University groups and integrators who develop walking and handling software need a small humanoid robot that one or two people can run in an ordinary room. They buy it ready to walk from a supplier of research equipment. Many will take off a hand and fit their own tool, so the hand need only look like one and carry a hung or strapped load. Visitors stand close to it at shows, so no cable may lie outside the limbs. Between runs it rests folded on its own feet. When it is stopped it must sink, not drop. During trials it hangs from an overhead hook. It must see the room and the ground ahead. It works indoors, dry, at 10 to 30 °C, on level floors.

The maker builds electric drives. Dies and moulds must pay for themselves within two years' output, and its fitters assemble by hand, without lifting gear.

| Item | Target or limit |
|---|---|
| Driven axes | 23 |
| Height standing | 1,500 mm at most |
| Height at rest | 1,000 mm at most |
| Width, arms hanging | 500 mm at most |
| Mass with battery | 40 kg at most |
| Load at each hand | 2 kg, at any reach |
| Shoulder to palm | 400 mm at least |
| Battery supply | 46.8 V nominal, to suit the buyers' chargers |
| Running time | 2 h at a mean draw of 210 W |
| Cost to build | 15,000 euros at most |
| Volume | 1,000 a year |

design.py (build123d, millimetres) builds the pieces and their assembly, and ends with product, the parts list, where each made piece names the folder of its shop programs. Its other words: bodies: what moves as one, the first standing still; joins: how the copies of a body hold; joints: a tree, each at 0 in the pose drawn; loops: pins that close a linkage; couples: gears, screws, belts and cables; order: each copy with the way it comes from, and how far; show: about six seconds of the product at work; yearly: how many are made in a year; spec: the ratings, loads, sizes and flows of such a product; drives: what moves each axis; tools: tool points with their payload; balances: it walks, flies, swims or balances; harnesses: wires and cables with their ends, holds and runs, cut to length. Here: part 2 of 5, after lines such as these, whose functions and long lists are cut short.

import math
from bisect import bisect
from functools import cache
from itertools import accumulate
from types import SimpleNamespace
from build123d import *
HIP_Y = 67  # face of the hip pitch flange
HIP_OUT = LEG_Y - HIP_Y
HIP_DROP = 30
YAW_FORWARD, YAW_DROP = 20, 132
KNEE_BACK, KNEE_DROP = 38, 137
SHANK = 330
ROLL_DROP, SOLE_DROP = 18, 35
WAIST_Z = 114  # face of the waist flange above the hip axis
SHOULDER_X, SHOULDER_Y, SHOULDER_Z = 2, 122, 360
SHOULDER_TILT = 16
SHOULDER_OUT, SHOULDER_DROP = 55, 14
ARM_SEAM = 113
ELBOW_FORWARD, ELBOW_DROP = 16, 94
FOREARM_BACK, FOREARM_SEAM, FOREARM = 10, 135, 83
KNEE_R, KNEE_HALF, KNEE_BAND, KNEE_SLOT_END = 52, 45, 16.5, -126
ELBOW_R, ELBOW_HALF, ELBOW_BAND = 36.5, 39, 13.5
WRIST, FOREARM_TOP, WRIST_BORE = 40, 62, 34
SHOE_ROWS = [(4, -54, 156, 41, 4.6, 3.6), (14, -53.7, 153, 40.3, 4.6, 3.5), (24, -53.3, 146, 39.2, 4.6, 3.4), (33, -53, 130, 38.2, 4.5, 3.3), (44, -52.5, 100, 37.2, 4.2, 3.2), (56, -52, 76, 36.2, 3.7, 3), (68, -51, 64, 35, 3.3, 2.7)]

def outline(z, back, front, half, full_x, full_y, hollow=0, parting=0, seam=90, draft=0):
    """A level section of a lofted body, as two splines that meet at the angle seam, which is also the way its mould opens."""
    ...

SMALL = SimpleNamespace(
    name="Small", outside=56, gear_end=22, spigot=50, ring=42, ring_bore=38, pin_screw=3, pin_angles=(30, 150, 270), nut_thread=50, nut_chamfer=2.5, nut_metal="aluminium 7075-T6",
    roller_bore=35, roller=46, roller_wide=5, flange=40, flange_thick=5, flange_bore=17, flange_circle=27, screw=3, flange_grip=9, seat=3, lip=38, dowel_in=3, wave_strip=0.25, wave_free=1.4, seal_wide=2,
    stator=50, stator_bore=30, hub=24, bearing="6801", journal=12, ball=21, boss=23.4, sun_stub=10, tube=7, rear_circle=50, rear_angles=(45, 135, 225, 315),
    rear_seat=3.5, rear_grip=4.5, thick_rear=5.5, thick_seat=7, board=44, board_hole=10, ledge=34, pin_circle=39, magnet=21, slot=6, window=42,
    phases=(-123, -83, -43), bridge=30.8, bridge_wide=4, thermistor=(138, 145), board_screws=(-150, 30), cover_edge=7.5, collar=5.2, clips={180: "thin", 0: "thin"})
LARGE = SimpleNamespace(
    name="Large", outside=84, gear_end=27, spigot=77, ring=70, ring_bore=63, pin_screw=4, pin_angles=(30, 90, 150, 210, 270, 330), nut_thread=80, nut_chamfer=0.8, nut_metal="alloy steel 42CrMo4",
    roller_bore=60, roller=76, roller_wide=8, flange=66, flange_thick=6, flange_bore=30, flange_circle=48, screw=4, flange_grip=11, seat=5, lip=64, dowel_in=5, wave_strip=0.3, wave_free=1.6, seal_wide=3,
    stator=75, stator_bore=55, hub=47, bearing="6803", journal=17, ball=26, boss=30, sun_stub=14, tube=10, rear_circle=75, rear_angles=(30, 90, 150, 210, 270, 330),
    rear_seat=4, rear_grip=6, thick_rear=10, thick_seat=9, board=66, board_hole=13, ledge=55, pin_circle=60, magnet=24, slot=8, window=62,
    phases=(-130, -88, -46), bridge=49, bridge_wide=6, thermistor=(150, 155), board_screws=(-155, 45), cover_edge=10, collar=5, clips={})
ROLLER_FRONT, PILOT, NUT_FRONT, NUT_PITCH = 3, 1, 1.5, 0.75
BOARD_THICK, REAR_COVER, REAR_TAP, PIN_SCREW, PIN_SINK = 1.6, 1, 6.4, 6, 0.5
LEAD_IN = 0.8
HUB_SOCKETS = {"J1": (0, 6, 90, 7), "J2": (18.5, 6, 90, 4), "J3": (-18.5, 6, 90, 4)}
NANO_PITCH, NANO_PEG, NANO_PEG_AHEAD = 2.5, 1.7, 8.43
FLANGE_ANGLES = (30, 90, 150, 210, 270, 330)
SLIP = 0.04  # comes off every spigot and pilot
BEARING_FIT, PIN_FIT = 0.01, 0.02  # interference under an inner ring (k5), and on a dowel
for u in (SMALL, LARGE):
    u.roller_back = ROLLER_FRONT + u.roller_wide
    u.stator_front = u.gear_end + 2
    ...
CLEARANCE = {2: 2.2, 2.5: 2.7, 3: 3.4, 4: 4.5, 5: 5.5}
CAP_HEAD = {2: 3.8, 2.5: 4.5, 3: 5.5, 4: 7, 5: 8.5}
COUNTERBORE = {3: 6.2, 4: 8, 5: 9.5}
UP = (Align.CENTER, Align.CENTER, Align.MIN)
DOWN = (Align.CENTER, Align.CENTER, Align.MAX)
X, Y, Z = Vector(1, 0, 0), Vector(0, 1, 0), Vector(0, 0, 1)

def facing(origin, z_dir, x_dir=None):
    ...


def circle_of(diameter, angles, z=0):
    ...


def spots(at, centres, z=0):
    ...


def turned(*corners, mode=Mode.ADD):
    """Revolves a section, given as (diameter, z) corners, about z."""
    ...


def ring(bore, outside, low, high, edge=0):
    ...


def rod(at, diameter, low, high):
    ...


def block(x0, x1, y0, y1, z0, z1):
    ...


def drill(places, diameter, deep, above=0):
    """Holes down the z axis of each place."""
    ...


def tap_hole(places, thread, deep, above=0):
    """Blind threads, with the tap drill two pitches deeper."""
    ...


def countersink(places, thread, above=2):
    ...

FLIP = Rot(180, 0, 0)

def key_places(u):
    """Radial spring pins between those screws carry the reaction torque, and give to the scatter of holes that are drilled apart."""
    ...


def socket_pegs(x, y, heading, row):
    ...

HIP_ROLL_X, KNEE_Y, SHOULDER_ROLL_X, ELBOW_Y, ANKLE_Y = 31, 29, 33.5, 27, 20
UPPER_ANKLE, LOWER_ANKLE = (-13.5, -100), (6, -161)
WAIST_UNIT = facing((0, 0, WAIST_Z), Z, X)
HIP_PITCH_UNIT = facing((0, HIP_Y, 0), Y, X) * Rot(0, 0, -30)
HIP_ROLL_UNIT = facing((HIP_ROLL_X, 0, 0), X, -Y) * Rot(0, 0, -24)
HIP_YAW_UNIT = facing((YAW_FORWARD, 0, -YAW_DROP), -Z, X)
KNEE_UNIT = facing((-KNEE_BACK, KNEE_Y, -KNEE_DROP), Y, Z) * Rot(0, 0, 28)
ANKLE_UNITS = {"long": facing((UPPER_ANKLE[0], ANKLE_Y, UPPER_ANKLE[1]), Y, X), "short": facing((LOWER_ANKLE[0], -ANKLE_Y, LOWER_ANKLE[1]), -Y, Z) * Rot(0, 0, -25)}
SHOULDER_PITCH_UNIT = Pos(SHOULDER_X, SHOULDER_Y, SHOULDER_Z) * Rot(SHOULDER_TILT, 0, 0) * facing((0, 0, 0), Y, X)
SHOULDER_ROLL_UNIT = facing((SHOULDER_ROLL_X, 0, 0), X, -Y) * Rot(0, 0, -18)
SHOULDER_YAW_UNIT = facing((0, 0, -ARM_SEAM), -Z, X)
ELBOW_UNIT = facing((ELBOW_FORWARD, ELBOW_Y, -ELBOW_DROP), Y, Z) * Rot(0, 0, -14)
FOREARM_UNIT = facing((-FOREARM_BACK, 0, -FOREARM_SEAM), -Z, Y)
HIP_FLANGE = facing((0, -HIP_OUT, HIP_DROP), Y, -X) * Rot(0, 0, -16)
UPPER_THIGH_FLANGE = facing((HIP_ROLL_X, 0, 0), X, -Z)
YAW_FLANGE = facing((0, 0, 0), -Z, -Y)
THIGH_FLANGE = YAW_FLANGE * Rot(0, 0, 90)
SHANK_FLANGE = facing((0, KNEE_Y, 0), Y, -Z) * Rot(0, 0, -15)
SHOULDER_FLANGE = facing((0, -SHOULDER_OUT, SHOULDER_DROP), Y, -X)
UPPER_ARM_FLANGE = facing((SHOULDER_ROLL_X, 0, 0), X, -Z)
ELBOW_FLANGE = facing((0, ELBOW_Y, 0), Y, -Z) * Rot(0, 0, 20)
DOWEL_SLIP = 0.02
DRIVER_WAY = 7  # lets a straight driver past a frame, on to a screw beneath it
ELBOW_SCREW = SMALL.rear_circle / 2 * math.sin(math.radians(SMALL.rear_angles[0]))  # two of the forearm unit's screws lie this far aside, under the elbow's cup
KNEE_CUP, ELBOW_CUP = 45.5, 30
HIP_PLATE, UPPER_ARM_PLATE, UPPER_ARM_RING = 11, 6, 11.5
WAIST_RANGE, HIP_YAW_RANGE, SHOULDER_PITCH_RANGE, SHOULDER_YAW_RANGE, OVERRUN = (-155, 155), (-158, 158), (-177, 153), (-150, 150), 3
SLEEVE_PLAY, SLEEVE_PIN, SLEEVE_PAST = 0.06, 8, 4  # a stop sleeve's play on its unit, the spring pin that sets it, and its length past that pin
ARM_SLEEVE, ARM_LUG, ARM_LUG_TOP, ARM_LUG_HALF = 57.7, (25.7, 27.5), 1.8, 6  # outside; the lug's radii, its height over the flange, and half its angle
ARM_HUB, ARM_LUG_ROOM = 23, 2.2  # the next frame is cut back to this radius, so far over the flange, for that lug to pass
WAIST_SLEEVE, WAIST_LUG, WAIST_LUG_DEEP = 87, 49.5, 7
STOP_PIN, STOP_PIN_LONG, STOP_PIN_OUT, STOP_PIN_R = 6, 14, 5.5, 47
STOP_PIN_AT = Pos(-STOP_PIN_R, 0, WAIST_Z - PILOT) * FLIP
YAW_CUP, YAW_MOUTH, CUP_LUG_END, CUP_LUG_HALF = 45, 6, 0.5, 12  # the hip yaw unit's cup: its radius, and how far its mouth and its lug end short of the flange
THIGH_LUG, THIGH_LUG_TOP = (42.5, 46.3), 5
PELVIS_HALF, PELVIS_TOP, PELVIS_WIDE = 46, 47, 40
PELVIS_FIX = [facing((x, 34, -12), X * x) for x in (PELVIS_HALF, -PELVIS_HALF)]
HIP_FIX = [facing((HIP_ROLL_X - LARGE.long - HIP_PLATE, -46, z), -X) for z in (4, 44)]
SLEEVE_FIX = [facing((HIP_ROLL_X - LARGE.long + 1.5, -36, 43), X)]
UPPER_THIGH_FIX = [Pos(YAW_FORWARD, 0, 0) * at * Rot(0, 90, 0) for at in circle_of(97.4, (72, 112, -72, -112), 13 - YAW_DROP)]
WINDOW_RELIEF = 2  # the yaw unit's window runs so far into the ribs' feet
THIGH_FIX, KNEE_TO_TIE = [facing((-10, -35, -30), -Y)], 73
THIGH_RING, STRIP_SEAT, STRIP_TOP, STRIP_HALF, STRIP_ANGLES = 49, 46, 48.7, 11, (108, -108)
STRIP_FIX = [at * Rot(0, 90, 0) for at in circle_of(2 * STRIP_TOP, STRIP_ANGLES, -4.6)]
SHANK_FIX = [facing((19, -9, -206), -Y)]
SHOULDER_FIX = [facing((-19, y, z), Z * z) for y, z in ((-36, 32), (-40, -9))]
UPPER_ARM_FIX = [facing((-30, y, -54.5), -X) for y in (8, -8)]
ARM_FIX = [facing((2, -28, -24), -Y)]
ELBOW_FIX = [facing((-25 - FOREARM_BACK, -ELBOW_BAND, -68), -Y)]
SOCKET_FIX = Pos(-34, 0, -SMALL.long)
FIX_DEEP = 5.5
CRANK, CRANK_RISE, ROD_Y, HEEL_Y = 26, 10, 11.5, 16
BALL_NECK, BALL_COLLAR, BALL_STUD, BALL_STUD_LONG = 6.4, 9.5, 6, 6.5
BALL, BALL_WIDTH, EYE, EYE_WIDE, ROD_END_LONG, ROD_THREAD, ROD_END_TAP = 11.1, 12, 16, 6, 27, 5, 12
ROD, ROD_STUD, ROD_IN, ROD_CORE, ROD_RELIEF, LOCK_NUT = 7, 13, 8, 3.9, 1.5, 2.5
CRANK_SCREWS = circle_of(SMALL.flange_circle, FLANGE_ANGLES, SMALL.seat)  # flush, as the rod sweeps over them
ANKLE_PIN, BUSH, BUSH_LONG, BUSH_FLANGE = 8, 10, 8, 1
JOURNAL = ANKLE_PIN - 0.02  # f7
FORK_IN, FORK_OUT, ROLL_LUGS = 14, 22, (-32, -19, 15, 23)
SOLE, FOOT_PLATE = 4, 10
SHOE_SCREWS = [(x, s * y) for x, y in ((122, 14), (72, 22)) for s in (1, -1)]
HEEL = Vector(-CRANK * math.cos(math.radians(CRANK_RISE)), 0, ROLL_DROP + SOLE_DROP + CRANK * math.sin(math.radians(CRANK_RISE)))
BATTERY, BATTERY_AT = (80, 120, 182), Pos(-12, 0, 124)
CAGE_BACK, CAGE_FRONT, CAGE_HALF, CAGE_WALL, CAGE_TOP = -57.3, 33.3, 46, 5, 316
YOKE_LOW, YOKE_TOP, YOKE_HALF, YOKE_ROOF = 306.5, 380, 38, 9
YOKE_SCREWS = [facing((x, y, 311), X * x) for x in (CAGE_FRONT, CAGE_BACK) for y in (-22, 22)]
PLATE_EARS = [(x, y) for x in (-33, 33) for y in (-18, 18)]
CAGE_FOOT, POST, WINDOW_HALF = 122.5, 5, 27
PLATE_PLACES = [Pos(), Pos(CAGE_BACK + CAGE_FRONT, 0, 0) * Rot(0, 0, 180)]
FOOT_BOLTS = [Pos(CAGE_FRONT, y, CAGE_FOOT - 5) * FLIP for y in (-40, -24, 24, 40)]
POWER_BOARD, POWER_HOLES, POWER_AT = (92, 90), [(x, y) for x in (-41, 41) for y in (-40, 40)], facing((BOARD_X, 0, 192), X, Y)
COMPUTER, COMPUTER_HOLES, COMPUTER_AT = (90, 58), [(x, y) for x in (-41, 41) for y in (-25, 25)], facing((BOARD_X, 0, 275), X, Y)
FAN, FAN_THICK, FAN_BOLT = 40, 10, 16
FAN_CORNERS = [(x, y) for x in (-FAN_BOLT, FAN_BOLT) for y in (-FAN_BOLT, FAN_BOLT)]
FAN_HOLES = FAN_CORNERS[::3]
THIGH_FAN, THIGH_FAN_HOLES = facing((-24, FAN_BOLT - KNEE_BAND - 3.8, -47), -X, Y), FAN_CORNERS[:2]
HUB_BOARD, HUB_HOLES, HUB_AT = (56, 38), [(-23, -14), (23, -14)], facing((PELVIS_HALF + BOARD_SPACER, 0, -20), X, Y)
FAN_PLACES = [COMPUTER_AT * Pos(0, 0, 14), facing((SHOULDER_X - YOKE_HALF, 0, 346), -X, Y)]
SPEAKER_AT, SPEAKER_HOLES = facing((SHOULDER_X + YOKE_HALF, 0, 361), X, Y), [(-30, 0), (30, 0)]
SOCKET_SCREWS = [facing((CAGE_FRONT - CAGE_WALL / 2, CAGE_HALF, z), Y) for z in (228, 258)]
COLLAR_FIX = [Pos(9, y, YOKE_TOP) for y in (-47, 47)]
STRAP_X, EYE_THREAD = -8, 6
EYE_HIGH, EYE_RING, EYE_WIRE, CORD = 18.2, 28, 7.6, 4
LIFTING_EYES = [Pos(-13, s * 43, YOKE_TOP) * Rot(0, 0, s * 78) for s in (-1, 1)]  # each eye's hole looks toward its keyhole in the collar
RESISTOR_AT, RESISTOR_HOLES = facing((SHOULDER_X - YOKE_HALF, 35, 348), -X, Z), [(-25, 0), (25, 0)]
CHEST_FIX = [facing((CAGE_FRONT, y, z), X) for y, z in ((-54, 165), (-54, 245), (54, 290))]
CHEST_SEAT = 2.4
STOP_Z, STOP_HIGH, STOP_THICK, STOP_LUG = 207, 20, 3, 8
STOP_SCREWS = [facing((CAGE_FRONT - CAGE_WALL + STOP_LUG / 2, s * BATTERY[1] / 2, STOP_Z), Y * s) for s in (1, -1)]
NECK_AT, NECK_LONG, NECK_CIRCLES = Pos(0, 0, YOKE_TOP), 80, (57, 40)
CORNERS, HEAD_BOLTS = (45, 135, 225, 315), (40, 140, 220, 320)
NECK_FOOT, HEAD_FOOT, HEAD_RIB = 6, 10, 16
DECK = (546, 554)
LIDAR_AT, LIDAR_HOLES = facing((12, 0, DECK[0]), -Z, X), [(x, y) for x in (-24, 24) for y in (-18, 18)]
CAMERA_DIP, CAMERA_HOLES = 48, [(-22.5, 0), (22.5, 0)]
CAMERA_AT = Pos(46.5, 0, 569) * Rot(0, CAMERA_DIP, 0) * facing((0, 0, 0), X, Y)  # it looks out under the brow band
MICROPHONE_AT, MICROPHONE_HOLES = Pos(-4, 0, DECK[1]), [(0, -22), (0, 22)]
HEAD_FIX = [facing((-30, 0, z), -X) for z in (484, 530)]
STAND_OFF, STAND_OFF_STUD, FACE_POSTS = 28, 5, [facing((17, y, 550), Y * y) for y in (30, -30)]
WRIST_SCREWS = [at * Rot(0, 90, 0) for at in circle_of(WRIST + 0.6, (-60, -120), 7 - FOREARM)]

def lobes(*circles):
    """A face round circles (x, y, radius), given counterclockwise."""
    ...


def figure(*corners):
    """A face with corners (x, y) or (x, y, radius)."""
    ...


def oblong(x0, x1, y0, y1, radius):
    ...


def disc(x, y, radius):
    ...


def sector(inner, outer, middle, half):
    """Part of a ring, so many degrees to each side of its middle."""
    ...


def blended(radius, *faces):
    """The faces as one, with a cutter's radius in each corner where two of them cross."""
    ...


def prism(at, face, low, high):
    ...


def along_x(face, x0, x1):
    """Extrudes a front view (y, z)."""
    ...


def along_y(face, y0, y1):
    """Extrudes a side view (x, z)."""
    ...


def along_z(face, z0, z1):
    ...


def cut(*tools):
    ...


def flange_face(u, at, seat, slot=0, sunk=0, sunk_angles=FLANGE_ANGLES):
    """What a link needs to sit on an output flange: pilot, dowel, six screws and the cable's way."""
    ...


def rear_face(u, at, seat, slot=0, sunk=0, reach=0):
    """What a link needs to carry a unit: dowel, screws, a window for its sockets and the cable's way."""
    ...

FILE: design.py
def unit_room(u, at):
    return rod(at, u.outside + 0.1, -u.long, 0)


def lead_in(mouth):
    """The chamfer of a large unit's pocket."""
    bore = LARGE.outside / 2 + 0.05
    return mouth * Solid.make_cone(bore, bore + LEAD_IN, LEAD_IN, Plane.XY.offset(-LEAD_IN))


def cup(u, at, radius, band, beam, thick):
    """The ribbed ring that shows between a joint's cheeks, the cup that ties it to the flange, and the beam that leaves it."""
    face, wall = at.position.Y, u.outside / 2 + 2.7
    add([along_y(disc(0, 0, wall - 2.5), face - PILOT, face + u.seat), along_y(disc(0, 0, wall), 0, face + u.seat - 2.5)])
    for less, wide in ((2, band), (1.2, band - 4), (0.4, band / 4)):
        rib, root = disc(0, 0, radius - less), min(wide, thick / 2)
        add([along_y(rib, -wide, wide), along_y(blended(4.5, beam, rib), -root, root)])


def hollow_cup(u, at, band, reach):
    cut(along_y(disc(0, 0, u.outside / 2 + 0.6), -band, at.position.Y - PILOT))
    flange_face(u, at, u.seat)
    cut(prism(at, lobes((0, 0, u.slot / 2), (reach, 0, u.slot / 2)), band / 4 + 1 - at.position.Y, u.seat))


def stop_lug(limits, other, inner, outer):
    """Seen along its joint's axis; it meets a lug that stands on the x axis, other degrees wide to each side."""
    low, high = limits
    return sector(inner, outer, 180 - (low + high) / 2, 180 - (high - low) / 2 - OVERRUN - other)


def arm_lug_way(at, limits):
    """What an arm frame leaves free round its hub for the stop sleeve's lug; its own lug stays."""
    hub = blended(1.4, disc(0, 0, ARM_HUB), stop_lug(limits, ARM_LUG_HALF, ARM_HUB - 1, ARM_LUG[1]))
    return prism(at, disc(0, 0, SMALL.outside) - hub, -PILOT - 0.01, ARM_LUG_ROOM)


def sleeve_pin_place(u):
    return key_places(u)[0] * Pos(0, 0, SLEEVE_PIN - PIN_SCREW)


def make_arm_stop_sleeve():
    """Seats on the chamfer of a shoulder unit's nut. It is bonded, and set by one of the housing's spring pins, as the nut ends at any angle."""
    u, (near, far) = SMALL, (2 * r for r in ARM_LUG)
    bore, end = u.outside + SLEEVE_PLAY, u.pin_depth + SLEEVE_PAST
    cone = lambda diameter: (diameter, (u.outside - diameter) / 2 - u.nut_chamfer - NUT_FRONT)
    with BuildPart() as p:
        turned((bore + 0.6, -end), (ARM_SLEEVE, -end), (ARM_SLEEVE, -NUT_FRONT - 1), (u.outside, -NUT_FRONT), (far, ARM_LUG_TOP), (near, ARM_LUG_TOP), cone(near), cone(bore), (bore, 0.8 - end))
        cut(along_z(sector(ARM_HUB, u.outside, 180, 180 - ARM_LUG_HALF), -NUT_FRONT, ARM_LUG_TOP))
        drill([sleeve_pin_place(u)], u.pin_screw, 3)
    return p.part


def make_waist_stop_sleeve():
    """Bonded and pinned on the waist unit; its lug stops the pin under the torso floor."""
    u = LARGE
    bore, end = u.outside + SLEEVE_PLAY, u.pin_depth + SLEEVE_PAST
    lug = stop_lug(WAIST_RANGE, math.degrees(math.asin(STOP_PIN / 2 / STOP_PIN_R)), u.outside / 2, WAIST_LUG)
    with BuildPart() as p:
        add([rod(Pos(), WAIST_SLEEVE, -end, -NUT_FRONT), prism(ROUND, blended(2.2, disc(0, 0, WAIST_SLEEVE / 2), lug), -WAIST_LUG_DEEP, -NUT_FRONT)])
        turned((0, 0), (bore, 0), (bore, LEAD_IN - end), (bore + 1, -end), (0, -end), mode=Mode.SUBTRACT)
        drill([sleeve_pin_place(u)], u.pin_screw, 3, 1)
    return p.part


PELVIS_BOLTS = (33, -37)
WAIST_BOLTS = [(x, y) for x in (-38, 38) for y in (-30, 30)]
# Two dowels place each frame on the next: diameter, length, and the depth to which they are pressed in.
FRAME_PIN, FRAME_PIN_LONG, FRAME_PIN_IN = 4, 12, 7
HALF_PIN, WAIST_PIN, PLATE_PINS = facing((29, 0, -40), -Y), Pos(28, 35, PELVIS_TOP), [(33, 0), (-33, 9)]
ROUND = Rot(0, 0, 180)


def hole_and_slot(places, high):
    """Over two dowels: the slot lies along the line between them, and takes up the error of their distance."""
    hole, slot = places
    radius = (FRAME_PIN + DOWEL_SLIP) / 2
    drill([hole], 2 * radius, 0, high)
    cut(prism(facing(slot.position, Z, slot.position - hole.position), lobes((-0.5, 0, radius), (0.5, 0, radius)), 0, high))


def make_pelvis_frame():
    """One half of the pelvis; the other is the same piece turned round."""
    floor = HIP_Y - LARGE.long
    with BuildPart() as p:
        add(along_y(figure((-PELVIS_HALF, -PELVIS_HALF, 8), (PELVIS_HALF, -PELVIS_HALF, 8), (PELVIS_HALF, PELVIS_TOP, 2), (-PELVIS_HALF, PELVIS_TOP, 2)), 0, PELVIS_WIDE))
        cut(along_y(disc(0, 0, LARGE.outside / 2 + 0.05), floor, PELVIS_WIDE), lead_in(facing((0, PELVIS_WIDE, 0), Y)))
        drill([HALF_PIN, WAIST_PIN], FRAME_PIN - PIN_FIT, FRAME_PIN_IN + 1)
        drill([ROUND * HALF_PIN * FLIP], FRAME_PIN + DOWEL_SLIP, FRAME_PIN_IN)
        for at in (HIP_PITCH_UNIT, HIP_PITCH_UNIT * Rot(0, 0, -120)):
            rear_face(LARGE, at, LARGE.rear_seat, slot=60, sunk=floor - LARGE.rear_seat)
        bolts = [facing((39, 10, z), Y) for z in PELVIS_BOLTS]
        drill(bolts, CLEARANCE[4], 10)
        drill(bolts, COUNTERBORE[4], 0, PELVIS_WIDE)
        tap_hole([facing((-39, 0, z), -Y) for z in PELVIS_BOLTS], 4, 12)
        tap_hole([Pos(x, y, PELVIS_TOP) for x, y in WAIST_BOLTS if y > 0], 4, 6.5)
        drill(PELVIS_FIX, 3, 8)
        drill([facing((x, FAN_BOLT, z), X * x) for x in (PELVIS_HALF, -PELVIS_HALF) for z in (FAN_BOLT, -FAN_BOLT)], 3, 9)
        tap_hole([facing((x, HUB_HOLES[1][0], HUB_AT.position.Z + HUB_HOLES[1][1]), X * x) for x in (PELVIS_HALF, -PELVIS_HALF)], 3, FIX_DEEP)
    return p.part


def make_waist_plate():
    top = WAIST_Z - LARGE.long
    with BuildPart() as p:
        add(along_z(oblong(-45, 45, -44, 44, 16), PELVIS_TOP, top))
        rear_face(LARGE, WAIST_UNIT, LARGE.rear_seat, sunk=top - PELVIS_TOP - LARGE.rear_seat)
        cut(block(0, 46, -6, 6, PELVIS_TOP + 1, top))
        hole_and_slot([WAIST_PIN, ROUND * WAIST_PIN], top - PELVIS_TOP)
        drill(spots(Pos(), WAIST_BOLTS, top), CLEARANCE[4], top - PELVIS_TOP)
    return p.part


def handed(part, side):
    """The left piece as drawn, or its mirror image."""
    with BuildPart() as p:
        add(part)
        if side == "right":
            mirror(about=Plane.XZ, mode=Mode.REPLACE)
    return p.part


def make_hip_frame(side):
    face, back, low = -HIP_OUT - PILOT, HIP_ROLL_X - LARGE.long, HIP_DROP - 35
    rear = back - HIP_PLATE
    web = figure((face, low), (face, -11), (-30, -29), (-14, 41), (-42, 52), (face, 52))
    with BuildPart() as p:
        add(along_y(blended(3.5, disc(0, HIP_DROP, 35), figure((rear, low - 3.5), (-14, low - 3.5, 20), (8, low + 1), (-10, 52), (rear, 52))), face, face + 10))
        add([along_x(blended(3.5, disc(0, 0, 44), web), rear, back), along_x(blended(3.5, disc(0, 0, 45.5), web), back - 5, back)])
        wall = blended(8.4, disc(0, 0, 45.5), figure((face, low - 3.5), (-30, low - 3.5), (-14, 41), (-42, 52), (face, 52)))
        add(along_x(wall, back, back + 8) - along_y(oblong(back + 1.5, 0, HIP_DROP - 4, 70, 8.4), face + 10, 60))
        cut(unit_room(LARGE, HIP_ROLL_UNIT))
        flange_face(LARGE, HIP_FLANGE, LARGE.seat, slot=24, sunk=LARGE.thick_seat - LARGE.seat, sunk_angles=FLANGE_ANGLES[1:])  # no counterbore weakens the corner
        rear_face(LARGE, HIP_ROLL_UNIT, LARGE.rear_seat, slot=49, sunk=HIP_PLATE - LARGE.rear_seat, reach=8)
        tap_hole(HIP_FIX + SLEEVE_FIX, 3, FIX_DEEP)
    return handed(p.part, side)


def make_upper_thigh_frame():
    floor = LARGE.long - YAW_DROP
    top, face = floor + LARGE.thick_rear, HIP_ROLL_X - PILOT
    with BuildPart() as p:
        add(along_z(disc(YAW_FORWARD, 0, YAW_CUP), YAW_MOUTH - YAW_DROP, top))
        add(prism(Pos(YAW_FORWARD, 0, -YAW_DROP), sector(LARGE.outside / 2 + 0.05 + LEAD_IN, YAW_CUP, 0, CUP_LUG_HALF), CUP_LUG_END, YAW_MOUTH))
        plate = blended(5.5, figure((-33, top - 1), (33, top - 1), (35, 0), (-35, 0)), figure((-39, top - 2), (39, top - 2), (39, top), (-39, top)))
        add([along_x(plate, face, face + 10), along_x(disc(0, 0, 35), face, face + 10)])
        add([along_x(blended(3.5, oblong(y - 5, y + 5, top - 9, -36, 4), figure((y - 9, top - 10), (y + 9, top - 10), (y + 9, top), (y - 9, top))), face + 10, face + 18) & block(0, 60, -35, 35, top, 0) for y in (-26, 26)])
        cut(along_z(disc(YAW_FORWARD, 0, LARGE.outside / 2 + 0.05), -YAW_DROP, floor), lead_in(facing((YAW_FORWARD, 0, YAW_MOUTH - YAW_DROP), -Z)))
        flange_face(LARGE, UPPER_THIGH_FLANGE, LARGE.seat, slot=40, sunk=4)
        rear_face(LARGE, HIP_YAW_UNIT, LARGE.thick_rear)
        cut(along_z(disc(YAW_FORWARD, 0, LARGE.window / 2), top, top + WINDOW_RELIEF))
        drill(UPPER_THIGH_FIX, 3, 8)
    return p.part


def make_thigh_frame(side):
    """A channel from the top disc, which shows as the narrow ring at the thigh's seam, to the cup of the knee unit."""
    back, low, rim = KNEE_Y - LARGE.long, -LARGE.thick_seat, -KNEE_BAND - 0.8
    rear, knee = back - LARGE.rear_seat, lambda radius: disc(-KNEE_BACK, -KNEE_DROP, radius)
    with BuildPart() as p:
        add([along_z(disc(0, 0, THIGH_RING), low, -0.3), along_z(disc(0, 0, 36), low, PILOT), along_z(stop_lug(HIP_YAW_RANGE, CUP_LUG_HALF, *THIGH_LUG), low, THIGH_LUG_TOP)])
        beam = figure((-26, low + 1), (-25, -75, 50), (-63, -108), (-38, -137), (4.5, -135), (17, -70, 60), (26, low + 1))
        add(along_y(blended(5.5, beam, figure((-32.5, low), (32.5, low), (32.5, low + 2), (-32.5, low + 2))), rear, rim))
        add(along_y(blended(10.5, beam, figure((-38, low), (38, low), (38, low + 2), (-38, low + 2))), back + 5.5, rim))
        add([along_y(blended(3.5, beam, knee(43.5)), rear, rim), along_y(blended(3.5, beam, knee(KNEE_CUP)), back - 0.5, rim)])
        cut(unit_room(LARGE, KNEE_UNIT), along_y(figure((-19, low, 10.5), (-17, -80, 20), (-22, -91, 3.2), (0, -103, 3.2), (10, -70, 40), (19, low, 10.5)), back + 5.5, rim))
        cut(along_y(oblong(-7.5, 7.5, low - 11, low, 3.3).fuse(oblong(-4.5, 4.5, low - 22, low - 1, 3.3)).face(), rear, rim))  # a window frees one screw's head, and a groove the way to it
        head = CAP_HEAD[LARGE.screw] / 2 + 0.2
        floor = -LARGE.flange_circle / 2 - head
        cut(block(-head, head, floor, rim, -2 * KNEE_DROP, low - 6), along_y(disc(-head, -83, 5.5), floor, rim))  # opened into the cable's slot, which it passes
        cut(*[prism(Rot(0, 0, a), oblong(STRIP_SEAT, 60, -STRIP_HALF, STRIP_HALF, 3.5), low, 0) for a in STRIP_ANGLES])
        tap_hole([at * Pos(0, 0, STRIP_SEAT - STRIP_TOP) for at in STRIP_FIX], 3, FIX_DEEP)
        flange_face(LARGE, THIGH_FLANGE, LARGE.thick_seat)
        rear_face(LARGE, KNEE_UNIT, LARGE.rear_seat, slot=62, reach=5.5)
        tap_hole(THIGH_FIX, 3, FIX_DEEP)
        seat = THIGH_FAN.position
        cut(along_y(Pos(seat.X, seat.Z) * figure((-20, -FAN / 2 - 3.5), (0, -FAN / 2 - 3.5, 3.3), (0, FAN / 2 + 11, 10.5), (-20, FAN / 2 + 11)), seat.Y - FAN / 2 - 0.3, rim))
        drill(spots(THIGH_FAN, THIGH_FAN_HOLES), 3, 8)
        drill(spots(KNEE_UNIT, [(KNEE_TO_TIE, -5), (KNEE_TO_TIE, 5)], 5.5 - LARGE.long), CLEARANCE[4], 10)  # for the lead's tie
    return handed(p.part, side)


def make_ring_strip():
    """Set into each side of the thigh's ring."""
    screw = [Rot(0, 0, -STRIP_ANGLES[0]) * STRIP_FIX[0]]
    with BuildPart() as p:
        add(along_z(oblong(STRIP_SEAT, 60, 0.2 - STRIP_HALF, STRIP_HALF - 0.2, 3.5) & disc(0, 0, THIGH_RING), -LARGE.thick_seat, -0.3))
        drill(screw, CLEARANCE[3], 4)
        countersink(screw, 3)
    return p.part


SHANK_BEAM = [(38, -20), (39, -172, 60), (24, -220, 80), (11, -300), (-11, -300), (-14, -220, 80), (-26, -168), (-27, -138, 8), (-33.2, -125), (-33.2, -76, 4), (-8, -60, 4.5), (-8, -20)]
SHANK_THICK, SHANK_CABLE_HOLES = 18, [(23, -74), (24, -114)]


def make_shank_frame(side):
    back, bore = ANKLE_Y - SMALL.long, SMALL.outside / 2 + 0.05
    with BuildPart() as p:
        cup(LARGE, SHANK_FLANGE, KNEE_R, KNEE_BAND, figure(*SHANK_BEAM), SHANK_THICK)
        add(along_y(lobes((0, -SHANK, 9), (0, 36 - SHANK, 12)), -FORK_OUT, FORK_OUT))
        add(along_y(disc(*LOWER_ANKLE, bore + 3.5), 0, 20))
        for (x, z), s in ((UPPER_ANKLE, 1), (LOWER_ANKLE, -1)):
            wall = along_y(disc(x, z, bore + 2.5), *sorted((s * (back - 1), 0))) & block(x - 19.7, x + 40, -50, 50, z - 40, z + 40)
            add([wall, along_y(disc(x, z, bore + 0.3), *sorted((s * (back - SMALL.rear_seat), s * back)))])
        for (x, z), s in ((UPPER_ANKLE, 1), (LOWER_ANKLE, -1)):
            cut(along_y(disc(x, z, bore), *sorted((s * back, s * 50))))
        hollow_cup(LARGE, SHANK_FLANGE, KNEE_BAND, 64)
        for at in ANKLE_UNITS.values():
            rear_face(SMALL, at, SMALL.rear_seat)
            cut(prism(at, lobes((0, 0, 6), (34, 0, 6)), -SMALL.long - SMALL.rear_seat, 3 - SMALL.long))
        cut(*[along_y(disc(x, z, 8), -9, 9) for x, z in SHANK_CABLE_HOLES], along_y(lobes((2, -208, 9), (1, -255, 7)), -9, 9), along_y(disc(3, -63, 5), -9, 9))
        cut(along_x(oblong(-FORK_IN, FORK_IN, -SHANK - 30, 27 - SHANK, 5.5), -20, 20))
        drill([facing((0, FORK_OUT, -SHANK), Y)], ANKLE_PIN, 2 * FORK_OUT)
        tap_hole(SHANK_FIX, 3, FIX_DEEP)
    return handed(p.part, side)


def make_ankle_crank():
    with BuildPart() as p:
        add([along_z(lobes((0, 0, 22), (CRANK, 0, 7)), -PILOT, SMALL.seat), rod(Pos(CRANK, 0, 0), 12, 0, ROD_Y - BALL_WIDTH / 2)])
        flange_face(SMALL, Pos(), SMALL.seat)
        countersink(CRANK_SCREWS, SMALL.screw, 0)
        drill([Pos(CRANK, 0, ROD_Y)], BALL_STUD, 20)
    return p.part


def crank_place(which, pitch):
    """A crank stays parallel to the heel lever when the foot only pitches."""
    at = ANKLE_UNITS[which]
    return Pos(at.position) * Rot(0, pitch + CRANK_RISE, 0) * facing((0, 0, 0), Plane(at).z_dir, -X)


def rod_centres(which, pitch):
    """The two ball centres of a rod, in the shank."""
    heel = Pos(0, 0, -SHANK) * Rot(0, pitch, 0) * Pos(HEEL + Vector(0, HEEL_Y if which == "long" else -HEEL_Y, -ROLL_DROP - SOLE_DROP))
    return (crank_place(which, pitch) * Pos(CRANK, 0, ROD_Y)).position, heel.position


def rod_long(which):
    top, heel = rod_centres(which, 0)
    return (top - heel).length - 2 * (ROD_END_LONG + ROD_STUD - ROD_IN)


def make_ankle_rod(which):
    long = rod_long(which)
    with BuildPart() as p:
        end = [(0, -ROD_STUD), (ROD_THREAD - 1, -ROD_STUD), (ROD_THREAD, 0.5 - ROD_STUD), (ROD_THREAD, -ROD_RELIEF), (ROD_CORE, -ROD_RELIEF), (ROD_CORE, 0), (ROD, 0)]
        turned(*end, *[(d, long - z) for d, z in end[::-1]])
    return p.part


def make_rod_end():
    """The ball lies at the origin, with its stud along x; the shank points up."""
    with BuildPart() as p:
        turned((0, 6), (EYE_WIDE - 0.2, 6), (EYE_WIDE - 0.2, 9), (8.9, 13), (8.9, ROD_END_LONG - 4), (11, ROD_END_LONG - 4), (11, ROD_END_LONG), (0, ROD_END_LONG))
        Box(9, EYE, 2 * ROD_END_LONG, mode=Mode.INTERSECT)
        add(along_x(disc(0, 0, EYE / 2), -EYE_WIDE / 2, EYE_WIDE / 2))
        Sphere(BALL / 2 + 0.03, rotation=(0, 90, 0), mode=Mode.SUBTRACT)
        drill([Pos(0, 0, ROD_END_LONG)], ROD_THREAD, ROD_END_TAP)
    return p.part


def make_rod_end_ball():
    seat, end, top = -BALL_WIDTH / 2, -BALL_WIDTH / 2 - BALL_STUD_LONG, 4.5
    with BuildPart() as p:
        Sphere(BALL / 2)
        split(bisect_by=Plane.XY.offset(top), keep=Keep.BOTTOM)
        turned((0, 0), (BALL_NECK, 0), (BALL_NECK, seat + 1.3), (BALL_COLLAR, seat + 0.6), (BALL_COLLAR, seat), (BALL_STUD, seat), (BALL_STUD, end + 0.5), (BALL_STUD - 1, end), (0, end))
        with BuildSketch(Plane.XY.offset(top)):
            RegularPolygon(2, 6, major_radius=False)
        extrude(amount=-4, mode=Mode.SUBTRACT)
    return p.part


def make_lock_nut():
    with BuildPart() as p:
        with BuildSketch():
            RegularPolygon(4, 6, major_radius=False)
        extrude(amount=LOCK_NUT)
        turned((ROD_THREAD, 0), (8, 0), (9.3, 0.5), (9.3, LOCK_NUT - 0.5), (8, LOCK_NUT), (ROD_THREAD, LOCK_NUT), mode=Mode.INTERSECT)
    return p.part


def make_ankle_cross():
    back, front, half = ROLL_LUGS[1] + BUSH_FLANGE + 0.1, ROLL_LUGS[2] - BUSH_FLANGE - 0.1, FORK_IN - BUSH_FLANGE - 0.1
    with BuildPart() as p:
        add(along_y(figure((-8, -9), (8, -9), (8, 8, 7.9), (-8, 8, 7.9)), -half, half))
        add(along_x(figure((-8, -9), (-8, -ROLL_DROP - 8, 7.9), (8, -ROLL_DROP - 8, 7.9), (8, -9)), back, front))
        cut(along_y(disc(0, 0, BUSH / 2), -half, half), along_x(disc(0, -ROLL_DROP, BUSH / 2), back, front))
    return p.part


def make_ankle_bush():
    """ISO 3547; pressed in, its bore is 7.99 to 8.055."""
    with BuildPart() as p:
        ring(ANKLE_PIN + 0.02, BUSH, -BUSH_LONG, 0)
        ring(ANKLE_PIN + 0.02, 15, 0, BUSH_FLANGE)
    return p.part


def stepped_pin(low, high, seat):
    """Only the end that goes in last has the size of the press fit."""
    press = ANKLE_PIN + PIN_FIT
    turned((0, low), (JOURNAL - 1, low), (JOURNAL, low + 0.5), (JOURNAL, high - seat), (press, high - seat), (press, high - 0.5), (press - 1, high), (0, high))


def make_pitch_pin():
    with BuildPart() as p:
        stepped_pin(-FORK_OUT, FORK_OUT, FORK_OUT - FORK_IN)
        tap_hole([Pos(0, 0, FORK_OUT), FLIP * Pos(0, 0, FORK_OUT)], 4, 8)
    return p.part


def make_roll_pin():
    with BuildPart() as p:
        stepped_pin(-ROLL_LUGS[3], -ROLL_LUGS[0], ROLL_LUGS[1] - ROLL_LUGS[0])
    return p.part


def make_foot_plate():
    top = SOLE + FOOT_PLATE
    with BuildPart() as p:
        add(along_z(figure((-39, -18, 8), (-10, -32, 30), (115, -32, 30), (147, -16, 8), (147, 16, 8), (115, 32, 30), (-10, 32, 30), (-39, 18, 8)), SOLE, top))
        post = HEEL_Y - BALL_WIDTH / 2
        add(along_y(figure((ROLL_LUGS[0], top), (ROLL_LUGS[1], top), (ROLL_LUGS[1], HEEL.Z + 6.5, 5), (ROLL_LUGS[0], HEEL.Z + 6.5, 5)), 3 - post, post - 3))
        add(along_y(disc(HEEL.X, HEEL.Z, 5.5), -post, post))
        add(along_y(figure((ROLL_LUGS[2], top), (ROLL_LUGS[3], top), (ROLL_LUGS[3], SOLE_DROP + 7, 2), (ROLL_LUGS[2], SOLE_DROP + 7)), -8, 8))
        cut(along_x(disc(0, SOLE_DROP, ANKLE_PIN / 2), ROLL_LUGS[0], ROLL_LUGS[3]), along_y(disc(HEEL.X, HEEL.Z, BALL_STUD / 2), -post, post))
        under = [Pos(x, y, top - 3) * FLIP for x, y in SHOE_SCREWS]
        drill(under, CLEARANCE[3], 3)
        drill(under, COUNTERBORE[3], 0, FOOT_PLATE)
    return p.part


def make_sole():
    with BuildPart() as p:
        extrude(Face(outline(0, *SHOE_ROWS[0][1:])), SOLE, dir=Z)
    return p.part


def make_shoulder_frame(side):
    face, back = -SHOULDER_OUT - PILOT, SHOULDER_ROLL_X - SMALL.long
    rear, rim = back - SMALL.rear_seat, back + 6.8
    neck = figure((face, -1), (-48, -1), (-48, -5), (-43.5, -9), (-34, -9, 2.4), (-32, -14), (-22, -20), (0, 0), (-3, 30), (-12, 31), (-24, 32), (-48, 32), (-48, 28), (face, 28))
    with BuildPart() as p:
        add(along_y(blended(2.5, disc(0, SHOULDER_DROP, ARM_HUB), figure((rear + 1.5, -1), (-5, -1), (-5, 28), (rear + 1.5, 28))), face, SMALL.thick_seat - SHOULDER_OUT))
        pitch = facing(SHOULDER_FLANGE.position, Y, X)
        add(prism(pitch, blended(1.4, oblong(rear + 1.5, 0, -14, 14, 2), stop_lug(SHOULDER_PITCH_RANGE, ARM_LUG_HALF, ARM_HUB - 1, ARM_LUG[1])), -PILOT, SMALL.thick_seat))
        add([along_x(disc(0, 0, 29), rear, back), along_x(blended(2.4, neck, disc(0, 0, 30.7)), rear + 1.5, rim) & block(rear, rim, face, 14, -40, 40)])
        ribs = figure((-48, -9), (-34, -9, 4.4), (-30, -15.2), (-22, -20), (0, 0), (-12, 31), (-24, 32), (-42, 32, 4.4), (-48, 37))
        add([along_x(rib, rim, rim + 6) for rib in (ribs - oblong(-48.1, 20, -0.5, 28, 4.4)).faces()])
        cut(unit_room(SMALL, SHOULDER_ROLL_UNIT), prism(SHOULDER_ROLL_UNIT, lobes((37, 0, SMALL.slot / 2 + 1), (39, 0, SMALL.slot / 2 + 1)), -SMALL.long, 7 - SMALL.long))
        cut(arm_lug_way(pitch, SHOULDER_PITCH_RANGE))
        flange_face(SMALL, SHOULDER_FLANGE, SMALL.thick_seat)
        rear_face(SMALL, SHOULDER_ROLL_UNIT, SMALL.rear_seat, slot=39, reach=2)
        tap_hole(SHOULDER_FIX, 3, FIX_DEEP)
    return handed(p.part, side)


def make_upper_arm_frame():
    """The post cradles the roll unit's nose, so that the thin plate stands free only over the flange."""
    floor, face = SMALL.long - ARM_SEAM, SHOULDER_ROLL_X - PILOT
    both = lambda *corners: figure(*corners, *[(-y, *rest) for y, *rest in corners[::-1]])
    with BuildPart() as p:
        plans = disc(0, 0, 30), figure((-30, -13), (-19, -23.1), (15, -25.9), (face, -15.5), (face, 15.5), (15, 25.9), (-19, 23.1), (-30, 13))
        add([along_z(plan, floor, floor + UPPER_ARM_RING) for plan in plans])
        add(along_x(both((21, floor + UPPER_ARM_RING), (21, -29, 6), (25.5, -22), (26.5, -14)) - disc(0, 0, SMALL.outside / 2 + 1), 24, face))
        add([along_x(disc(0, 0, 22), face, face + UPPER_ARM_PLATE), along_x(both((14, -33), (21.5, -4)), face, face + UPPER_ARM_PLATE)])
        add(along_x(both((15, -47), (21, -36), (21, -29, 6), (25.5, -22), (27, -10), (21, 5)), face, face + 2.5))
        flange_face(SMALL, UPPER_ARM_FLANGE, UPPER_ARM_PLATE - PILOT)
        cut(along_x(lobes((0, 0, SMALL.slot / 2), (0, -40, SMALL.slot / 2)), 20, 40))
        rear_face(SMALL, SHOULDER_YAW_UNIT, UPPER_ARM_RING)
        tap_hole(UPPER_ARM_FIX, 3, FIX_DEEP)
    return p.part

def make_arm_frame(side):
    back, rim = ELBOW_Y - SMALL.long, -19
    rear, elbow = back - SMALL.rear_seat, lambda radius: disc(ELBOW_FORWARD, -ELBOW_DROP, radius)
    web = figure((-12, -50), (-12.5, -88), (ELBOW_FORWARD, -ELBOW_DROP), (28, -71), (14, -50))
    with BuildPart() as p:
        add([along_z(disc(0, 0, 29), -SMALL.thick_seat, PILOT), block(-12, 14, -28, rim, -56, PILOT)])
        add([along_y(web, rear, rim), along_y(elbow(SMALL.outside / 2), rear, back), along_y(elbow(ELBOW_CUP), back - 1.5, rim)])
        cut(unit_room(SMALL, ELBOW_UNIT), arm_lug_way(facing((0, 0, 0), -Z, X), SHOULDER_YAW_RANGE))
        flange_face(SMALL, YAW_FLANGE, SMALL.thick_seat)
        rear_face(SMALL, ELBOW_UNIT, SMALL.rear_seat, slot=42, reach=4)
        cut(prism(ELBOW_UNIT, lobes((39, 0, SMALL.slot / 2 + 1), (42, 0, SMALL.slot / 2 + 1)), -SMALL.long, 0))
        tap_hole(ARM_FIX, 3, FIX_DEEP)
    return handed(p.part, side)


def make_elbow_frame(side):
    floor, reach = SMALL.long - FOREARM_SEAM, disc(-FOREARM_BACK, 0, 31.2)
    top = floor + SMALL.thick_rear
    with BuildPart() as p:
        arch = figure((-18, -20), (-43, -69), (-43, floor), (23, floor), (23, -72), (0, -25))
        cup(SMALL, ELBOW_FLANGE, ELBOW_R, ELBOW_BAND, arch, 2 * ELBOW_BAND)
        cut(block(-50, 40, -40, 40, floor, -45) - along_z(reach, floor, -45))
        cut(along_y(figure((-31.5, top, 4.5), (11.5, top, 4.5), (11.5, -66, 4.5), (0, -44, 7), (-21, -44, 7), (-31.5, -64, 7)), -ELBOW_BAND, ELBOW_BAND), rod(Pos(-FOREARM_BACK, 0, 0), SMALL.window, floor, top + 5))
        add(along_z(reach, floor, top))
        hollow_cup(SMALL, ELBOW_FLANGE, ELBOW_BAND, 48)
        rear_face(SMALL, FOREARM_UNIT, SMALL.thick_rear)
        drill([Pos(ELBOW_SCREW - FOREARM_BACK, ELBOW_SCREW, ELBOW_R)], DRIVER_WAY, 2 * ELBOW_R)
        cut(block(-ELBOW_R, DRIVER_WAY / 2 - 0.5 - ELBOW_SCREW - FOREARM_BACK, ELBOW_SCREW - DRIVER_WAY / 2, ELBOW_SCREW + DRIVER_WAY / 2, -ELBOW_R, ELBOW_R))
        tap_hole(ELBOW_FIX, 3, FIX_DEEP)
    return handed(p.part, side)


def make_forearm():
    with BuildPart() as p:
        turned((0, PILOT), (SMALL.flange + 6, PILOT), (SMALL.flange + 6, -0.3), (FOREARM_TOP - 1, -0.3), (FOREARM_TOP, -0.8), (WRIST, -FOREARM), (WRIST_BORE + 1, -FOREARM), (WRIST_BORE, 0.5 - FOREARM), (WRIST_BORE, -SMALL.thick_seat), (0, -SMALL.thick_seat))
        flange_face(SMALL, YAW_FLANGE, SMALL.thick_seat)
        drill(WRIST_SCREWS, CLEARANCE[3], 5)
        countersink(WRIST_SCREWS, 3)
    return p.part


def make_torso_floor():
    """Sits on the waist flange; the two plates stand in its rebates."""
    with BuildPart() as p:
        add([along_z(oblong(CAGE_BACK - POST, CAGE_FRONT + POST, -CAGE_HALF, CAGE_HALF, 4), WAIST_Z - PILOT, CAGE_FOOT), block(CAGE_BACK + CAGE_WALL, CAGE_FRONT - CAGE_WALL, -CAGE_HALF, CAGE_HALF, WAIST_Z, BATTERY_AT.position.Z)])
        flange_face(LARGE, WAIST_UNIT, LARGE.seat, slot=31, sunk=BATTERY_AT.position.Z - WAIST_Z - LARGE.seat)
        bolts = [plate * at for plate in PLATE_PLACES for at in FOOT_BOLTS]
        drill(bolts, CLEARANCE[4], 8)
        drill(bolts, COUNTERBORE[4], 0, 8)
        drill([STOP_PIN_AT], STOP_PIN - PIN_FIT, STOP_PIN_LONG)
    return p.part


def make_torso_plate():
    """Front and back wall of the battery bay, which is open to the sides."""
    posts, inside = spots(POWER_AT, POWER_HOLES) + spots(COMPUTER_AT, COMPUTER_HOLES), CAGE_FRONT - CAGE_WALL
    with BuildPart() as p:
        add([block(inside, CAGE_FRONT, -CAGE_HALF, CAGE_HALF, CAGE_FOOT, CAGE_TOP), block(inside, CAGE_FRONT + POST, -CAGE_HALF, CAGE_HALF, CAGE_FOOT, CAGE_FOOT + 13)])
        add([rod(at, 8, -POST, 0) for at in posts])
        for at, high, thick in [*((at, 12, CAGE_WALL) for at in CHEST_FIX), *((at, STOP_HIGH, STOP_LUG) for at in STOP_SCREWS)]:  # lugs for the chest and the battery's stop
            s, z = math.copysign(1, at.position.Y), at.position.Z
            edge = [(CAGE_HALF - 4, high / 2 + 5), (CAGE_HALF, high / 2 + 5), (CAGE_HALF, high / 2, 4.5), (BATTERY[1] / 2, high / 2)]
            add(along_x(figure(*[(s * y, z + dz, *r) for y, dz, *r in edge], *[(s * y, z - dz, *r) for y, dz, *r in edge[::-1]]), inside, inside + thick))
        drill(CHEST_FIX, CLEARANCE[3], CAGE_WALL)
        drill([at * Pos(0, 0, -CHEST_SEAT) for at in CHEST_FIX], COUNTERBORE[3], CAGE_WALL)
        tap_hole(STOP_SCREWS, 4, 8.5)
        cut(*[along_x(oblong(-WINDOW_HALF, WINDOW_HALF, z0, z1, 10), inside, CAGE_FRONT) for z0, z1 in ((150, 215), (230, 295))])
        cut(along_x(lobes((0, CAGE_FOOT - 5, 6), (0, CAGE_FOOT + 3, 6)), inside, CAGE_FRONT + POST))
        drill(posts, 3, POST + CAGE_WALL)
        drill(YOKE_SCREWS[:2], CLEARANCE[4], CAGE_WALL)
        tap_hole([Pos(0, 0, 5) * at for at in FOOT_BOLTS], 4, 8.5)
        tap_hole(SOCKET_SCREWS, 2.5, 6)
    return p.part


def stop_screws():
    return [plate * at * Pos(0, 0, STOP_THICK) for plate, at in zip(PLATE_PLACES, STOP_SCREWS)]


def make_battery_stop():
    """Closes the far side of the bay, and takes the pack's weight in a fall."""
    front, back = (at.position.X for at in stop_screws())
    with BuildPart() as p:
        with BuildSketch():
            SlotOverall(front - back + CLEARANCE[4] + 2 * STOP_THICK, STOP_HIGH)
            with GridLocations(front - back, 0, 2, 1):
                Circle(CLEARANCE[4] / 2, mode=Mode.SUBTRACT)
        extrude(amount=STOP_THICK)
    return p.part


def shoulder_plate_screws():
    return spots(SHOULDER_PITCH_UNIT, PLATE_EARS, -SMALL.long)


def plate_pins(at):
    return spots(at, PLATE_PINS, -SMALL.long - SMALL.thick_rear)


def across(at):
    """The same place on the other side of the robot."""
    plane, flip = Plane(at), lambda v: Vector(v.X, -v.Y, v.Z)
    return facing(flip(plane.origin), flip(plane.z_dir), flip(plane.x_dir))


def make_shoulder_yoke():
    seat = (SHOULDER_PITCH_UNIT * Pos(0, 0, -SMALL.long - SMALL.thick_rear)).position
    edge = lambda z: seat.Y - (z - seat.Z) * math.tan(math.radians(SHOULDER_TILT))
    back, front, deck = SHOULDER_X - YOKE_HALF, SHOULDER_X + YOKE_HALF, CAGE_TOP + 0.2
    ears = [at * Pos(0, 0, -SMALL.thick_rear) for at in shoulder_plate_screws()]
    with BuildPart() as p:
        add(along_x(figure((-edge(deck), deck), (edge(deck), deck), (edge(YOKE_TOP), YOKE_TOP), (-edge(YOKE_TOP), YOKE_TOP)), back, front))
        add(block(CAGE_BACK + CAGE_WALL, CAGE_FRONT - CAGE_WALL, -CAGE_HALF, CAGE_HALF, YOKE_LOW, deck))
        cut(along_y(oblong(back + 10, front - 10, deck + 3, YOKE_TOP - YOKE_ROOF, 8.5), -80, 80))
        cut(along_x(oblong(-22, 22, 324, 343, 7), SHOULDER_X, front), along_x(disc(0, FAN_PLACES[1].position.Z, 18), back, SHOULDER_X))
        drill([NECK_AT], 30, 10)
        tap_hole(ears + [across(at) for at in ears], 4, 8)
        tap_hole([at * Pos(0, 0, -CAGE_WALL) for at in YOKE_SCREWS], 4, 8.5)
        drill([NECK_AT * at for at in circle_of(NECK_CIRCLES[0], CORNERS)], 4, 12)
        drill(COLLAR_FIX, 3, YOKE_ROOF)
        drill(LIFTING_EYES, EYE_THREAD, YOKE_ROOF)
        drill(plate_pins(SHOULDER_PITCH_UNIT) + plate_pins(across(SHOULDER_PITCH_UNIT)), FRAME_PIN - PIN_FIT, FRAME_PIN_IN + 2)
        tap_hole(spots(SPEAKER_AT, SPEAKER_HOLES) + spots(FAN_PLACES[1], FAN_HOLES) + spots(RESISTOR_AT, RESISTOR_HOLES), 3, 7)
    return p.part


def make_lifting_eye():
    """DIN 580 M6, rated 75 kg."""
    with BuildPart() as p:
        turned((0, -13), (EYE_THREAD - 1, -13), (EYE_THREAD, -12.5), (EYE_THREAD, 0), (20, 0), (20, 3), (12, 6), (0, 6))
        with Locations((0, 0, EYE_HIGH)):
            Torus(EYE_RING / 2, EYE_WIRE / 2, rotation=(0, 90, 0))
    return p.part


def make_lifting_loop():
    """Tied round the eye's crown before the collar goes on. It lies in the collar's slot, where a finger draws it out for the gantry's hook; its knot is left off."""
    crown = EYE_HIGH + EYE_RING / 2
    line = (Plane.XZ * lobes((-18, crown - 3, 5), (23, crown - 11, 5), (0, crown, (EYE_WIRE + CORD) / 2))).outer_wire()
    with BuildPart() as p:
        with BuildSketch(Plane(line @ 0, x_dir=Y, z_dir=line % 0)):
            Circle(CORD / 2)
        sweep(path=line)
    return p.part


def make_braking_resistor():
    with BuildPart() as p:
        add([along_z(oblong(-30, 30, -13, 13, 2), 0, 2), along_x(oblong(-13, 13, 1, 12, 0.9), -20, 20)])
        drill(spots(Pos(), RESISTOR_HOLES, 2), CLEARANCE[3], 2)
    return p.part


def make_shoulder_plate():
    with BuildPart() as p:
        add(along_z(oblong(-YOKE_HALF, YOKE_HALF, -29, 29, 8), -SMALL.long - SMALL.thick_rear, -SMALL.long))
        rear_face(SMALL, Pos(), SMALL.thick_rear)
        drill(spots(Pos(), PLATE_EARS, -SMALL.long), CLEARANCE[4], SMALL.thick_rear)
        drill([SOCKET_FIX], 3, SMALL.thick_rear)
        hole_and_slot(plate_pins(Pos())[::-1], SMALL.thick_rear)
    return p.part


def make_neck_post():
    with BuildPart() as p:
        turned((24, -3), (29, -3), (30 - SLIP, -2.5), (30 - SLIP, 0), (66, 0), (66, NECK_FOOT), (32, NECK_FOOT), (32, NECK_LONG - 7), (48, NECK_LONG - 7), (48, NECK_LONG), (24, NECK_LONG))
        drill(circle_of(NECK_CIRCLES[0], CORNERS, NECK_FOOT), CLEARANCE[4], NECK_FOOT)
        drill(circle_of(NECK_CIRCLES[1], HEAD_BOLTS, NECK_LONG), 4, 7)
    return p.part


def make_head_frame():
    """The post stands behind the lidar; a rib and a thick foot take a knock at the brow to the neck."""
    low = YOKE_TOP + NECK_LONG
    top = low + HEAD_FOOT
    with BuildPart() as p:
        add([along_z(oblong(-30, 20, -20, 20, 6), low, top), block(-30, 42, -30, 30, *DECK)])
        add(along_y(figure((-30, low), (-18, low), (-18, top), (-22, top, 3.1), (-22, DECK[1]), (-30, DECK[1])), -14, 14))
        add(along_y(figure((-26, low), (-8, low), (-8, top), (-15, top, 3.1), (-22, 512, 20), (-22, 520), (-26, 520)), -HEAD_RIB / 2, HEAD_RIB / 2))
        tab = [(CAMERA_AT * Pos(0, y, z)).position for y, z in ((-24, 0), (8, 0), (8, -4), (-28, -4))]
        add(along_y(blended(3.4, figure(*[(v.X, v.Z) for v in tab]), figure((0, DECK[0]), (42, DECK[0]), (42, DECK[1]), (0, DECK[1]))), -30, 30))
        drill([Pos(0, 0, top)], 24, HEAD_FOOT)
        drill(circle_of(NECK_CIRCLES[1], HEAD_BOLTS, top), CLEARANCE[4], HEAD_FOOT)
        drill(circle_of(NECK_CIRCLES[1], HEAD_BOLTS, DECK[1]), 6, DECK[1] - DECK[0])  # for the driver
        drill(spots(LIDAR_AT, LIDAR_HOLES), CLEARANCE[3], DECK[1] - DECK[0])
        drill([at * FLIP for at in spots(LIDAR_AT, LIDAR_HOLES[2:], DECK[0] - DECK[1])], COUNTERBORE[3], 0, 30)
        drill(spots(CAMERA_AT, CAMERA_HOLES), CLEARANCE[3], 4)
        drill(spots(MICROPHONE_AT, MICROPHONE_HOLES), 3, DECK[1] - DECK[0])
        drill(HEAD_FIX, 3, 8)
        tap_hole(FACE_POSTS, 3, FIX_DEEP)
    return p.part


def make_stand_off():
    with BuildPart() as p:
        with BuildSketch():
            RegularPolygon(2.75, 6, major_radius=False)
        extrude(amount=STAND_OFF)
        Cylinder(1.5, STAND_OFF_STUD, align=DOWN)
        drill([Pos(0, 0, STAND_OFF)], 3, 8)
    return p.part


def bare_board(size, holes, pegs=()):
    with BuildPart() as p:
        Box(*size, BOARD_THICK, align=UP)
        cut(*[rod(Pos(x, y), hole, 0, BOARD_THICK) for centres, hole in ((holes, 3.2), (pegs, 3)) for x, y in centres])
    return p.part


def make_power_board():
    return bare_board(POWER_BOARD, POWER_HOLES, [(x, -35.3) for x in (-9.85, 9.85)])


def make_hip_board():
    with BuildPart() as p:
        add(bare_board(HUB_BOARD, HUB_HOLES))
        drill([peg for place in HUB_SOCKETS.values() for peg in socket_pegs(*place)], NANO_PEG, BOARD_THICK)
    return p.part


def make_spacer(long):
    with BuildPart() as p:
        ring(3.2, 6, -long, 0)
    return p.part


DOOR_SCREWS = [facing((0, -BATTERY[1] / 2, z), -Y) for z in (40, 150)]
RELEASE_Z, BUTTON_Z = 62, 110
# Each latch is a sprung steel bolt that snaps 3 mm behind the edge of a torso plate's window. A fall's 1.5 kN press on the plates with 15 MPa, and bend the bolts with 35.
LATCH_HIGH, LATCH_THICK, LATCH_OUT, LATCH_TRAVEL, SLIDER_X = 18, 5, 3.3, 4, 14
BLADES, BLADE_Z, BLADE_HIGH, BLADE_IN = (16, 4), 243, 12, 8  # the socket's blades wipe so far into the pack's sprung contacts


def latch_outline(travel=0, play=0):
    """Bolt, arm and slider in one, seen from above; with travel and play, the room in which it slides."""
    face, end, catch = BATTERY[0] / 2, -BATTERY[1] / 2, 0.1 - WINDOW_HALF
    inner, outer, back = SLIDER_X - 2 - travel - play, SLIDER_X + 2, catch + LATCH_THICK + play
    return figure((inner, end - 14), (outer, end - 14), (outer, catch - play), (face + LATCH_OUT, catch - play), (face + LATCH_OUT, catch + 0.5), (face + play, back), (inner, back))


def latch_places():
    return [Pos(0, 0, RELEASE_Z) * Rot(0, turn, 0) for turn in (0, 180)]


def blades(play=0):
    end = BATTERY[1] / 2
    return [block(x, x + 1, end - BLADE_IN - play, end + 1, BLADE_Z - BLADE_HIGH / 2 - play, BLADE_Z + BLADE_HIGH / 2 + play) for x in BLADES]


def make_battery():
    deep, wide, high = BATTERY
    with BuildPart() as p:
        add(along_y(oblong(-deep / 2, deep / 2, 0, high, 7), -wide / 2, wide / 2))
        drill(DOOR_SCREWS, 3, 6)
        add(along_y(disc(0, BUTTON_Z, 7), -wide / 2 - 22, -wide / 2))  # the power button
        cut(*[prism(at, latch_outline(LATCH_TRAVEL, 0.05), -LATCH_HIGH / 2 - 0.05, LATCH_HIGH / 2 + 0.05) for at in latch_places()])
        cut(*[BATTERY_AT.inverse() * blade for blade in blades(1)])
    return p.part


def make_battery_latch():
    """Its ramp lets the pack in; pinching the two sliders lets it out."""
    with BuildPart() as p:
        extrude(latch_outline(), LATCH_HIGH / 2, both=True)
    return p.part


def make_battery_socket():
    """Blind-mate socket; only its two blades touch the pack."""
    x, end = CAGE_FRONT - CAGE_WALL, BATTERY[1] / 2
    with BuildPart() as p:
        add([block(x, x + 8, CAGE_HALF, CAGE_HALF + 3, 223, 263), block(x, x + 8, CAGE_HALF, end + 10, 233, 253), block(x - 34, x, end + 1, end + 10, 233, 253)])
        add(blades())
        drill(SOCKET_SCREWS, CLEARANCE[2.5], 0, 3)
    return p.part


def make_computer():
    with BuildPart() as p:
        add(bare_board(COMPUTER, COMPUTER_HOLES))
        add([block(-22, 22, -22, 22, BOARD_THICK, 14), block(-36, -23, 12, 29, BOARD_THICK, 9), block(23, 36, 12, 29, BOARD_THICK, 9), block(-22, 22, 23, 29, BOARD_THICK, 8), block(-32, 32, -29, -23, BOARD_THICK, 8)])
        cut(*[block(x - 1, x + 1, -22, 22, 5, 14) for x in range(-10, 11, 4)])
        drill(spots(Pos(), FAN_HOLES, 14), 3, 8)
    return p.part


def make_fan():
    with BuildPart() as p:
        add(along_z(oblong(-FAN / 2, FAN / 2, -FAN / 2, FAN / 2, 3), 0, FAN_THICK))
        ring_gap = turned((18, 0), (FAN - 2, 0), (FAN - 2, FAN_THICK), (18, FAN_THICK), mode=Mode.PRIVATE)
        cut(ring_gap)
        add([at * Rot(35, 0, 0) * block(-6, 6, -4, 4, -0.4, 0.4) for at in circle_of(28, range(0, 360, 60), 5)])
        drill(spots(Pos(), FAN_CORNERS, FAN_THICK), CLEARANCE[3], FAN_THICK)
    return p.part


def make_speaker():
    with BuildPart() as p:
        add([along_z(oblong(-25, 25, -15, 15, 4), 0, 14), along_z(oblong(-35, 35, -5, 5, 4), 0, 2)])
        cut(along_z(oblong(-19, 19, -11, 11, 10), 12.5, 14))
        drill(spots(Pos(), SPEAKER_HOLES, 2), CLEARANCE[3], 2)
    return p.part


def make_lidar():
    with BuildPart() as p:
        add(along_z(oblong(-32.5, 32.5, -32.5, 32.5, 10), 0, 36))
        with Locations((0, 0, 37)):
            Sphere(23)
        drill([at * FLIP for at in spots(Pos(), LIDAR_HOLES)], 3, 6)
    return p.part


def make_depth_camera():
    with BuildPart() as p:
        add(along_z(lobes((-32.5, 0, 12.5), (32.5, 0, 12.5)), 0, 25))
        drill([Pos(x, 0, 25) for x in (-32, -17, 10, 33)], 9, 0.6)
        drill([at * FLIP for at in spots(Pos(), CAMERA_HOLES)], 3, 5)
    return p.part


def make_microphone_array():
    with BuildPart() as p:
        add([along_z(oblong(-4, 4, -27, 27, 3), 0, 2), along_z(oblong(-4, 20, -13, 13, 3), 0, 8)])
        drill([Pos(x, y, 8) for x in (0, 16) for y in (-9, 9)], 1.5, 1)
        drill(spots(Pos(), MICROPHONE_HOLES, 2), CLEARANCE[3], 2)
    return p.part


# ---------------------------------------------------------------- covers
BOSS, FIX_SEAT, TIE_SEAT, CAP_SEAT, CAP_LAND = 9, 1.5, 4, 1.6, 1.5
CAP_BARB, CAP_SLIT, CAP_SPAN = -CAP_LAND - 0.1, 1.1, 26
SPIGOT, SPIGOT_PLAY = 2, 0.1  # each screw post enters the other half's boss; the first lines the halves up
SPIGOT_FREE = 0.7  # the others have room for the scatter of their distance
SCREW_POST, SCREW_PILOT, CORE_PIN, TIE_SCREW = 5.8, 2.4, 22, (2.9, 13)
LONG_POST_DRAFT = 0.009  # the least, which keeps the roots of the chest's posts slim
FAR = 700
# Tapping screws that tie the two halves of a cover, on the parting plane; all go in from the inner side or the back.
THIGH_TIES = [facing((x, 0, z), -Y) for x, z in ((36, -22), (18, -96), (-38, -20), (-36, -73))]
SHANK_TIES = [facing((x, 0, z), -Y) for x, z in ((1, -245), (3, -63))]
